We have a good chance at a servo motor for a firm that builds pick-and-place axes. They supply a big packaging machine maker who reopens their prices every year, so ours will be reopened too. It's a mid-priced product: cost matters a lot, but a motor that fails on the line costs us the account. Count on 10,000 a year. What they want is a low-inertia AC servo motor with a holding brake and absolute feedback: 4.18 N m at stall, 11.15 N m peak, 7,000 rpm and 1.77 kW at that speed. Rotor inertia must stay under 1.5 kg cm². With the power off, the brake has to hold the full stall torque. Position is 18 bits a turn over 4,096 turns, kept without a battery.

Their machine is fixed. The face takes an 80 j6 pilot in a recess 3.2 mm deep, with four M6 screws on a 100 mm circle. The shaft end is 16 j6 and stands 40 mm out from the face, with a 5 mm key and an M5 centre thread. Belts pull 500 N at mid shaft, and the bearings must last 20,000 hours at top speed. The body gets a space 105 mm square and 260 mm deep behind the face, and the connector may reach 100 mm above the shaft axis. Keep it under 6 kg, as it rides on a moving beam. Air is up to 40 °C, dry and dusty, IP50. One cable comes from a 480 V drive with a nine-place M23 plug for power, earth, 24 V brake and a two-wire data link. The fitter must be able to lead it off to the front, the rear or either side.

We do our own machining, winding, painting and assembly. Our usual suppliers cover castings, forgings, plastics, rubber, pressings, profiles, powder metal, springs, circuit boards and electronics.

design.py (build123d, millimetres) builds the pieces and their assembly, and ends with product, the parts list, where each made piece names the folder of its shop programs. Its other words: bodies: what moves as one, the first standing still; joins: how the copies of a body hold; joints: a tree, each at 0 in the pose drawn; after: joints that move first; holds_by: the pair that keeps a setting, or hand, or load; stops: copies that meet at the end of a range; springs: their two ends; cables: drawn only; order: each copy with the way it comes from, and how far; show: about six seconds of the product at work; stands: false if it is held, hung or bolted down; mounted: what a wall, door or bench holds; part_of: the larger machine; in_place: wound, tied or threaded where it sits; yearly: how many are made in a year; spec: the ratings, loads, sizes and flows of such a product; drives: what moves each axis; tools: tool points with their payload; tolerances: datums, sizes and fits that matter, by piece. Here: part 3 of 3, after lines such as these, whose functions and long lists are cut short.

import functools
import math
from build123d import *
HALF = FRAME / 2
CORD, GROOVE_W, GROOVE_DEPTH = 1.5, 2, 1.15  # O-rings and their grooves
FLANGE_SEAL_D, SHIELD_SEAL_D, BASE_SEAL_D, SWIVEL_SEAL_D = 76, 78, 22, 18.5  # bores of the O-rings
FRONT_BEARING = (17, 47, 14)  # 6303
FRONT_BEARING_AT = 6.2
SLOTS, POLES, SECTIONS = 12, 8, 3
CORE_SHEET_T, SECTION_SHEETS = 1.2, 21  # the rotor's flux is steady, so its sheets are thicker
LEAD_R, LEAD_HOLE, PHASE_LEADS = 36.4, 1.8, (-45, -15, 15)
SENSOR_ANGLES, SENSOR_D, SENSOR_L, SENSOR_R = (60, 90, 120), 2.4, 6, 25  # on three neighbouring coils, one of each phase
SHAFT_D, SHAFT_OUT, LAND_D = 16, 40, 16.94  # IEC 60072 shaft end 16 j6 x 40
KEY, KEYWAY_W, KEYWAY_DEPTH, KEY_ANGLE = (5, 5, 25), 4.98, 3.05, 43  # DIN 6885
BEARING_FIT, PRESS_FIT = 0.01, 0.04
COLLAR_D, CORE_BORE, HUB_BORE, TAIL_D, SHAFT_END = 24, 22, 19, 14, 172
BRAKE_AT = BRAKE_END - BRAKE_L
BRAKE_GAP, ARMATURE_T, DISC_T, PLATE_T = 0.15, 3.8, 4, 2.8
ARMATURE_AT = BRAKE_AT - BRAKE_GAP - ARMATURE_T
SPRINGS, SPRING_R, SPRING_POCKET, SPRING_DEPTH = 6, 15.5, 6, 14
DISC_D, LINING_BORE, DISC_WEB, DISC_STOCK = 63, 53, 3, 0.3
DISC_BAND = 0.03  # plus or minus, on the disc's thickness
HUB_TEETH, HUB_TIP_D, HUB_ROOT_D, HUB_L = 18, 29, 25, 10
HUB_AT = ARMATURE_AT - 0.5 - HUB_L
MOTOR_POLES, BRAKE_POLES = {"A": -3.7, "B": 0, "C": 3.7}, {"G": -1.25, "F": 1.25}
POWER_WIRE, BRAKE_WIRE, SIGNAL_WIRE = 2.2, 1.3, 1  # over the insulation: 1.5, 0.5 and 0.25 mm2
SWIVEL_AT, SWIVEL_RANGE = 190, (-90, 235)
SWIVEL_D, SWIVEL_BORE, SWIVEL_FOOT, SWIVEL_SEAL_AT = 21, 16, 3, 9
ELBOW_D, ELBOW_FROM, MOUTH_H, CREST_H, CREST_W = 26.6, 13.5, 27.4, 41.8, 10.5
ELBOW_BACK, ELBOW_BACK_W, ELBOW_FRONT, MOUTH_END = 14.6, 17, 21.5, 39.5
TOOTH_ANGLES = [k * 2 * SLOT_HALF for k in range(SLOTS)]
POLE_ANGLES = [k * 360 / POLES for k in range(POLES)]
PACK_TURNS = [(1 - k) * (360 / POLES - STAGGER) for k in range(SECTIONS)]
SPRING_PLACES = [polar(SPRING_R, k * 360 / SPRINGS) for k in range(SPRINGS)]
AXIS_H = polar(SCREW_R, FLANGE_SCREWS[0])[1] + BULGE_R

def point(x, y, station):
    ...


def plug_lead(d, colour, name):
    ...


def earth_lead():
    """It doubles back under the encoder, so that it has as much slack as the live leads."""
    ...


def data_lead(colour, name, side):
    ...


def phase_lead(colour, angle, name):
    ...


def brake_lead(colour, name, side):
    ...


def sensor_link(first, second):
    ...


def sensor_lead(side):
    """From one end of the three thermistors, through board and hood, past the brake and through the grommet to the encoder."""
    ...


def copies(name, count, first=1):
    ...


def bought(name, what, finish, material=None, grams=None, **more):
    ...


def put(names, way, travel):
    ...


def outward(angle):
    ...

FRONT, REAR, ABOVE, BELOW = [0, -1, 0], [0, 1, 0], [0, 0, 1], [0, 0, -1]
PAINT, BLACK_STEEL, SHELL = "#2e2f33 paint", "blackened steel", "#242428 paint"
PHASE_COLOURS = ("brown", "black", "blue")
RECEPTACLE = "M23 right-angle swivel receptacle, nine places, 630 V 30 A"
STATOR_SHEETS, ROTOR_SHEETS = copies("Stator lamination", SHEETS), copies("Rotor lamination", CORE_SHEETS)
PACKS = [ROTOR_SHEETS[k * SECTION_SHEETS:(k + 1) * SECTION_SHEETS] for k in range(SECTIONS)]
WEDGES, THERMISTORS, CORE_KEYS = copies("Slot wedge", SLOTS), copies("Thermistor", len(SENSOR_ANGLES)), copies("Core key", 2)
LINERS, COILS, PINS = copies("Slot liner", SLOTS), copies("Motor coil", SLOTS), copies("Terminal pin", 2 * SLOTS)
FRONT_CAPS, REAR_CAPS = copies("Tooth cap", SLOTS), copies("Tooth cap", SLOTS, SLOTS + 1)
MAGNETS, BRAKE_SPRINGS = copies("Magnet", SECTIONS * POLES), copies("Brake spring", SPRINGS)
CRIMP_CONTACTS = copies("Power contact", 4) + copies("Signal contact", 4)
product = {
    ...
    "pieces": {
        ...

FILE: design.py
        **bought("Connector barrel", RECEPTACLE, SHELL, "zinc", 47),  # its gasket in the seam isn't drawn
        **bought("Connector insert", RECEPTACLE, "black plastic", "PA6", 5.5),
        **bought("Power contact", "crimp pin contact 2 mm, 30 A", "gold", "brass", 1.3),
        **bought("Signal contact", "crimp pin contact 1 mm, 7 A", "gold", "brass", 0.4),
        **bought("Lead sleeve", "silicone-coated glass sleeving, 14.6 bore, 180 C", "#a8402c rubber", "silicone", 0.6),
        **bought("Flange seal", f"ORING {FLANGE_SEAL_D}x{CORD}", "black rubber", "rubber FKM", 0.8),
        **bought("Shield seal", f"ORING {SHIELD_SEAL_D}x{CORD}", "black rubber", "rubber FKM", 0.8),
        **bought("Base seal", f"ORING {BASE_SEAL_D}x{CORD}", "black rubber", "rubber FKM", 0.25),
        **bought("Swivel seal", f"ORING {SWIVEL_SEAL_D}x{CORD}", "black rubber", "rubber FKM", 0.2),
        **bought("Dowel", "ISO2338 3x10", "steel"),
        **bought("Stator pin", "ISO2338 3x6", "steel"),
        **bought("Brake pin", "ISO2338 3x6", "steel"),
        # The earth screw is locked by its washer, all others by a compound on the thread; on the shield's screws it also seals the countersinks.
        # The cover's pads and the faces they stand on are bare, and carry the earth to the cover and the connector's shell.
        **bought("Earth washer", "DIN137 M4", "zinc steel"),
        **bought("Flange screw", "ISO4762 M4x16", BLACK_STEEL),
        **bought("Cover screw", "ISO4762 M4x20", BLACK_STEEL),
        **bought("Brake screw", "ISO4762 M4x16", BLACK_STEEL),
        **bought("Encoder screw", "ISO4762 M4x35", BLACK_STEEL),
        **bought("Connector screw", "ISO4762 M3x10", BLACK_STEEL),
        **bought("Barrel screw", "ISO4762 M2.5x8", BLACK_STEEL),
        **bought("Shield screw", "ISO10642 M3x12", BLACK_STEEL),
        **bought("Counterplate screw", "ISO10642 M3x16", BLACK_STEEL),
        **bought("Tab screw", "ISO7045 M2.5x5", "zinc steel"),
        **bought("Ear screw", "ISO7045 M3x6", "zinc steel"),
        **bought("Earth screw", "ISO7045 M4x8", "zinc steel"),
    },
    "bodies": {
        "frame": ["Housing-1"],
        "rotor": ["Shaft-1", "Key-1", *CORE_KEYS, *ROTOR_SHEETS, *MAGNETS, "Rotor band-1", *copies("Balance ring", 2), "Brake hub-1", "Friction disc-1",
                  "Front bearing inner ring-1", "Rear bearing inner ring-1", "Encoder shaft-1", "Encoder screw-1"],
        "armature": ["Armature-1"],
        "elbow": ["Connector elbow-1", "Connector barrel-1", "Barrel screw-1", "Connector insert-1", *CRIMP_CONTACTS, "Swivel seal-1"],
    },
    "joins": [
        *[[sheet, "Housing-1", "press"] for sheet in STATOR_SHEETS],  # shrunk in, with retaining compound
        *[[a, b, "glue"] for a, b in zip(STATOR_SHEETS, STATOR_SHEETS[1:])],  # bonding varnish
        *[[liner, STATOR_SHEETS[0], "glue"] for liner in LINERS],  # impregnating resin
        *[[wedge, liner, "glue"] for wedge, liner in zip(WEDGES, LINERS)],  # impregnating resin
        *[[cap, STATOR_SHEETS[0], "press"] for cap in FRONT_CAPS],  # the pegs hold the caps until the winding ties them down
        *[[cap, STATOR_SHEETS[-1], "press"] for cap in REAR_CAPS],
        *[[coil, cap, "glue"] for coil, cap in zip(COILS, REAR_CAPS)],  # impregnating resin
        *[[pin, REAR_CAPS[k // 2], "glue"] for k, pin in enumerate(PINS)],  # set in epoxy before winding
        *[[pin, COILS[k // 2], "solder"] for k, pin in enumerate(PINS)],
        *[[pin, "Connection board-1", "solder"] for pin in PINS],
        *[[bead, COILS[TOOTH_ANGLES.index(angle)], "glue"] for bead, angle in zip(THERMISTORS, SENSOR_ANGLES)],
        ["Board hood-1", "Connection board-1", "glue"],  # impregnating resin
        # The front bearing's fit alone holds the shaft against a push, with 1 kN or more; a pinion is drawn on by the shaft's thread
        *[[name, "Shaft-1", "press"] for name in (*CORE_KEYS, *copies("Balance ring", 2), "Key-1", "Brake hub-1", "Front bearing inner ring-1", "Rear bearing inner ring-1")],
        *[[a, b, "glue"] for pack in PACKS for a, b in zip(pack, pack[1:])],  # bonding varnish, cured on a keyed mandrel
        *[[sheet, "Shaft-1", "glue"] for sheet in ROTOR_SHEETS],  # retaining compound for 175 C takes up the play; the keys carry the torque
        *[[magnet, ROTOR_SHEETS[k // POLES * SECTION_SHEETS + SECTION_SHEETS // 2], "glue"] for k, magnet in enumerate(MAGNETS)],
        *[["Rotor band-1", magnet, "glue"] for magnet in MAGNETS],
        ["Balance ring-1", ROTOR_SHEETS[0], "glue"], ["Balance ring-2", ROTOR_SHEETS[-1], "glue"],
        ["Brake coil-1", "Brake bobbin-1", "glue"], ["Brake bobbin-1", "Brake body-1", "glue"],  # potting
        ["Dowel-1", "Housing-1", "press"], ["Stator pin-1", "Housing-1", "press"], ["Brake pin-1", "Housing-1", "press"], ["Dowel-2", "Rear shield-1", "press"],
        # The plugs latch in their sockets; latches and contacts aren't drawn
        *[[plug, "Encoder-1", "press"] for plug in copies("Encoder plug", 2)],
        ["Motor plug-1", "Motor socket-1", "press"], ["Brake plug-1", "Brake socket-1", "press"],
        *[[contact, "Connector insert-1", "press"] for contact in CRIMP_CONTACTS],  # held by clips in the insert
        *[[name, "Lead grommet-1", "press"] for name in ("Rear shield-1", "Motor socket-1", "Brake socket-1")],
        ["Rating label-1", "Housing-1", "glue"],
    ],
    "joints": [
        {"name": "shaft", "type": "hinge", "on": "frame", "moves": "rotor", "at": point(0, 0, FRONT_BEARING_AT + FRONT_BEARING[2] / 2), "axis": REAR,
         "after": {"brake": BRAKE_GAP}},
        # At 120 C and 21.6 V the coil gives 355 ampere-turns and pulls 580 N across the new gap; worn to twice that gap, 340 N against 314 N of springs
        {"name": "brake", "type": "slide", "on": "frame", "moves": "armature", "at": point(0, 0, ARMATURE_AT), "axis": REAR, "range": [0, BRAKE_GAP]},
        {"name": "swivel", "type": "hinge", "on": "frame", "moves": "elbow", "at": point(0, HALF + SWIVEL_SEAL_AT, SWIVEL_AT), "axis": ABOVE,
         "range": SWIVEL_RANGE, "holds_by": ["Swivel seal-1", "Connector base-1"]},
    ],
    "stops": [
        {"joint": "brake", "at": 0, "between": ["Armature-1", "Friction disc-1"]},
        {"joint": "brake", "at": BRAKE_GAP, "between": ["Armature-1", "Brake body-1"]},
        *[{"joint": "swivel", "at": end, "between": ["Connector elbow-1", "Connector base-1"]} for end in SWIVEL_RANGE],
    ],
    "springs": [{"copy": spring, "from": ["armature", point(*spot, BRAKE_AT - BRAKE_GAP)], "to": ["frame", point(*spot, BRAKE_AT + SPRING_DEPTH)]}
                for spring, spot in zip(BRAKE_SPRINGS, SPRING_PLACES)],
    # Hot, 0.46 N m for each ampere of peak current: 4.4 N m at 9.58 A.
    # Six springs of 54 N on two faces at 29 mm hold 6.6 N m with the lining's friction of 0.35; with 0.28 and springs 13 % weak, still 4.6 N m.
    "drives": [{"joint": "shaft", "by": ["Motor coil-1", "Magnet-1"], "rated": 4.18, "peak": 11.15, "speed": 7000 * 6, "brake": True}],
    "tools": [{"on": "Shaft-1", "at": point(0, 0, -SHAFT_OUT / 2), "payload_kg": 50}],  # radial load for 20,000 hours at top speed

    # Supplies, all from the drive in its cabinet, through the one connector:
    #   motor    480 V three-phase, 9.58 A at the crest (30 A for peak torque): contacts A, B, C, 1.5 mm2 leads, motor plug and socket, connection board, twelve coils in star
    #   earth    contact with the earth mark, 1.5 mm2 lead, lug on its own screw in the rear shield
    #   brake    24 V DC, 0.5 A, from the drive's brake output: contacts F (+) and G (-), brake plug and socket, brake coil
    #   encoder  7 to 12 V, 0.15 A, on the data pair: contacts E (+) and H (-), rear plug of the encoder
    #   sensor   three thermistors in series, one on each phase, two leads to the front plug of the encoder, which sends their reading with the position
    # Fuses and stop button belong to the drive: the button acts on its safe torque-off, and with the 24 V gone the springs apply the brake.
    # The motor is totally enclosed: its heat goes through resin, stack and housing into the machine's frame. At stall that is 114 W of copper loss;
    # at 7000 rpm and 1.77 kW, 38 W of copper loss and about 70 W in the silicon steel.
    # All leads are insulated with ETFE for 180 C.
    "cables": [
        *[phase_lead(colour, angle, name) for colour, angle, name in zip(PHASE_COLOURS, PHASE_LEADS, MOTOR_POLES)],
        *[plug_lead(POWER_WIRE, colour, name) for colour, name in zip(PHASE_COLOURS, MOTOR_POLES)],
        earth_lead(),
        brake_lead("red", "F", 1), brake_lead("black", "G", -1), plug_lead(BRAKE_WIRE, "red", "F"), plug_lead(BRAKE_WIRE, "black", "G"),
        data_lead("blue", "E", 1), data_lead("grey", "H", -1),
        sensor_lead(1), sensor_lead(-1), *[sensor_link(a, b) for a, b in zip(SENSOR_ANGLES, SENSOR_ANGLES[1:])],
    ],
    "order": [
        {"group": "stator", "steps": [
            *[put(sheet, REAR, 3) for sheet in STATOR_SHEETS],
            put(LINERS, REAR, 85), put(FRONT_CAPS, FRONT, 15), put(REAR_CAPS, REAR, 15), put(PINS, REAR, 15),
            {"put": COILS, "in_place": "wound"},
            put(WEDGES, REAR, 95), put(THERMISTORS, REAR, 15), put("Connection board-1", REAR, 15), put("Board hood-1", REAR, 15)]},
        *[{"group": f"pack {k}", "steps": [put(sheet, REAR, 3) for sheet in pack]} for k, pack in enumerate(PACKS, 1)],
        {"group": "brake coil", "steps": [{"put": ["Brake bobbin-1"]}, {"put": ["Brake coil-1"], "in_place": "wound"}]},
        # The disc is centred on a mandrel, and the springs keep it there once the counterplate is screwed down
        {"group": "brake", "steps": [
            {"put": ["Brake body-1"]}, put("@brake coil", FRONT, 25), put(BRAKE_SPRINGS, FRONT, 20), put("Armature-1", FRONT, 10),
            put(copies("Brake spacer", 3), FRONT, 15), put("Friction disc-1", FRONT, 10), put("Counterplate-1", FRONT, 10),
            put(copies("Counterplate screw", 3), FRONT, 20)]},
        {"group": "rotor", "steps": [
            {"put": ["Shaft-1"]}, put("Balance ring-1", REAR, 150),
            *[put(key, outward(KEY_ANGLE + side), 10) for key, side in zip(CORE_KEYS, (90, 270))],
            *[put(f"@pack {k + 1}", REAR, 150) for k in range(SECTIONS)], put("Balance ring-2", REAR, 70),
            *[put(magnet, outward(KEY_ANGLE + PACK_TURNS[k // POLES] + POLE_ANGLES[k % POLES]), 15) for k, magnet in enumerate(MAGNETS)],
            {"put": ["Rotor band-1"], "in_place": "wound"},
            put("Brake hub-1", REAR, 60),
            # The brake goes on unpowered and is turned until the teeth meet; the bearing, pressed by its inner ring with the shaft's collar on the anvil, keeps it on the hub
            put("@brake", REAR, 55),
            put(["Rear bearing outer ring-1", "Rear bearing inner ring-1", *copies("Rear bearing seal", 2)], REAR, 20)]},
        {"group": "drive end", "steps": [
            {"put": ["Front flange-1"]},
            put(["Front bearing outer ring-1", "Front bearing inner ring-1", *copies("Front bearing seal", 2)], FRONT, 30),
            put("Circlip-1", FRONT, 15), put("Flange seal-1", REAR, 15)]},
        {"group": "rear end", "steps": [{"put": ["Rear shield-1"]}, put("Dowel-2", REAR, 12), put("Shield seal-1", FRONT, 15), put("Wave spring-1", FRONT, 20)]},
        {"group": "earth screw", "steps": [{"put": ["Earth screw-1"]}, put("Earth washer-1", FRONT, 10)]},
        {"group": "feedback", "steps": [{"put": ["Encoder-1", "Encoder shaft-1"]}, put("Torque arm-1", FRONT, 15), put(copies("Tab screw", 2), FRONT, 20)]},
        {"group": "sockets", "steps": [{"put": ["Lead grommet-1"]}, put(["Motor socket-1", "Brake socket-1"], FRONT, 20)]},
        # The cover is wired away from the motor. Its leads come with plugs, lug and contacts crimped on; the contacts go up through port and open elbow
        # and into the insert from behind, and the barrel is then closed on the elbow.
        # Base and elbow come as one unit, whose screws are reached by turning the elbow
        {"group": "elbow", "steps": [{"put": ["Connector elbow-1"]}, put("Swivel seal-1", BELOW, 10)]},
        {"group": "barrel", "steps": [{"put": ["Connector barrel-1", "Connector insert-1"]}, put(CRIMP_CONTACTS, FRONT, 55)]},
        {"group": "cover", "steps": [
            {"put": ["Rear cover-1"]}, put("Base seal-1", ABOVE, 20), put("Connector base-1", ABOVE, 20), put(copies("Connector screw", 4), ABOVE, 25),
            put("@elbow", ABOVE, 15), put("Lead sleeve-1", ABOVE, 45), put("@barrel", ABOVE, 30), put("Barrel screw-1", ABOVE, 15)]},
        {"group": "housing", "steps": [{"put": ["Housing-1"]}, put("Dowel-1", FRONT, 12), put("Stator pin-1", BELOW, 8)]},
        {"put": ["@stator"]},
        put("@housing", FRONT, 145),  # heated to 150 C; the pin finds the stack's keyway
        put("Brake pin-1", BELOW, 8),
        put("@drive end", FRONT, 20), put(copies("Flange screw", 4), FRONT, 30),
        # Guided between centres, with the brake's keyway in line with its pin and the stator's leads laid in its channel.
        # The ram bears on the shaft's tail and a sleeve backs the front bearing's inner ring, so no ball carries the force
        put("@rotor", REAR, 210),
        # The shield's window passes over both sockets and the thermistors' plug, and the grommet follows
        put("@rear end", REAR, 20), put(copies("Shield screw", 4), REAR, 20), put(copies("Brake screw", 3), REAR, 30), put("@sockets", REAR, 20),
        put("@feedback", REAR, 20), put("Encoder screw-1", REAR, 55), put(copies("Ear screw", 2), REAR, 40), put("Cover gasket-1", REAR, 45),
        # With the wired cover held aside on its leads
        put("Earth lug-1", REAR, 35), put("@earth screw", REAR, 40), put(copies("Encoder plug", 2), ABOVE, 35), put(["Motor plug-1", "Brake plug-1"], REAR, 40),
        put("@cover", REAR, 45), put(copies("Cover screw", 4), REAR, 60),
        put("Rating label-1", BELOW, 10), put("Key-1", outward(90 + KEY_ANGLE), 60),
    ],
    "show": [
        {"move": {"swivel": 180}, "seconds": 1},
        {"move": {"brake": BRAKE_GAP}, "seconds": 0.3},
        {"move": {"shaft": 90}, "seconds": 0.6},
        {"move": {"shaft": -90}, "seconds": 0.8},
        {"move": {"shaft": 1080}, "seconds": 2.2},
        {"move": {"brake": 0}, "seconds": 0.3},
        {"move": {"swivel": 0}, "seconds": 1},
    ],
    # The front bearing and the brake's hub hold by their fit alone, so their seats are ground to a close band
    # The brake's gap can't be adjusted: between ground spacers and armature, the disc's thickness sets it
    "tolerances": {"Shaft": {"features": [{"at": [(FRONT_BEARING[0] + BEARING_FIT) / 2, 0, FRONT_BEARING_AT + FRONT_BEARING[2] / 2], "size": "js5"},
                                          {"at": [(HUB_BORE + PRESS_FIT) / 2, 0, HUB_AT + HUB_L / 2], "size": "js5"}]},
                   "Friction disc": {"features": [{"at": [(DISC_D + LINING_BORE) / 4, 0, face], "place": DISC_BAND / 2} for face in (0, DISC_T)]}},
    "stands": False,
    "mounted": ["Front flange-1"],
    "part_of": "servo axis of a machine",
    "spec": {
        "size": [2 * AXIS_H, SHAFT_OUT + SWIVEL_AT + MOUTH_END, AXIS_H + HALF + CREST_H],
        "grams": 5000,
        "volts": 480, "watts": 1770, "ip": 50,
        "mates": [["Front flange-1", "PCD 100"], ["Shaft-1", "M5"]],
        "loads": [{"on": "Shaft-1", "newtons": 500, "way": BELOW, "at": point(0, 0, -SHAFT_OUT / 2)}, {"joint": "shaft", "newton_metres": 11.15}],
    },
}
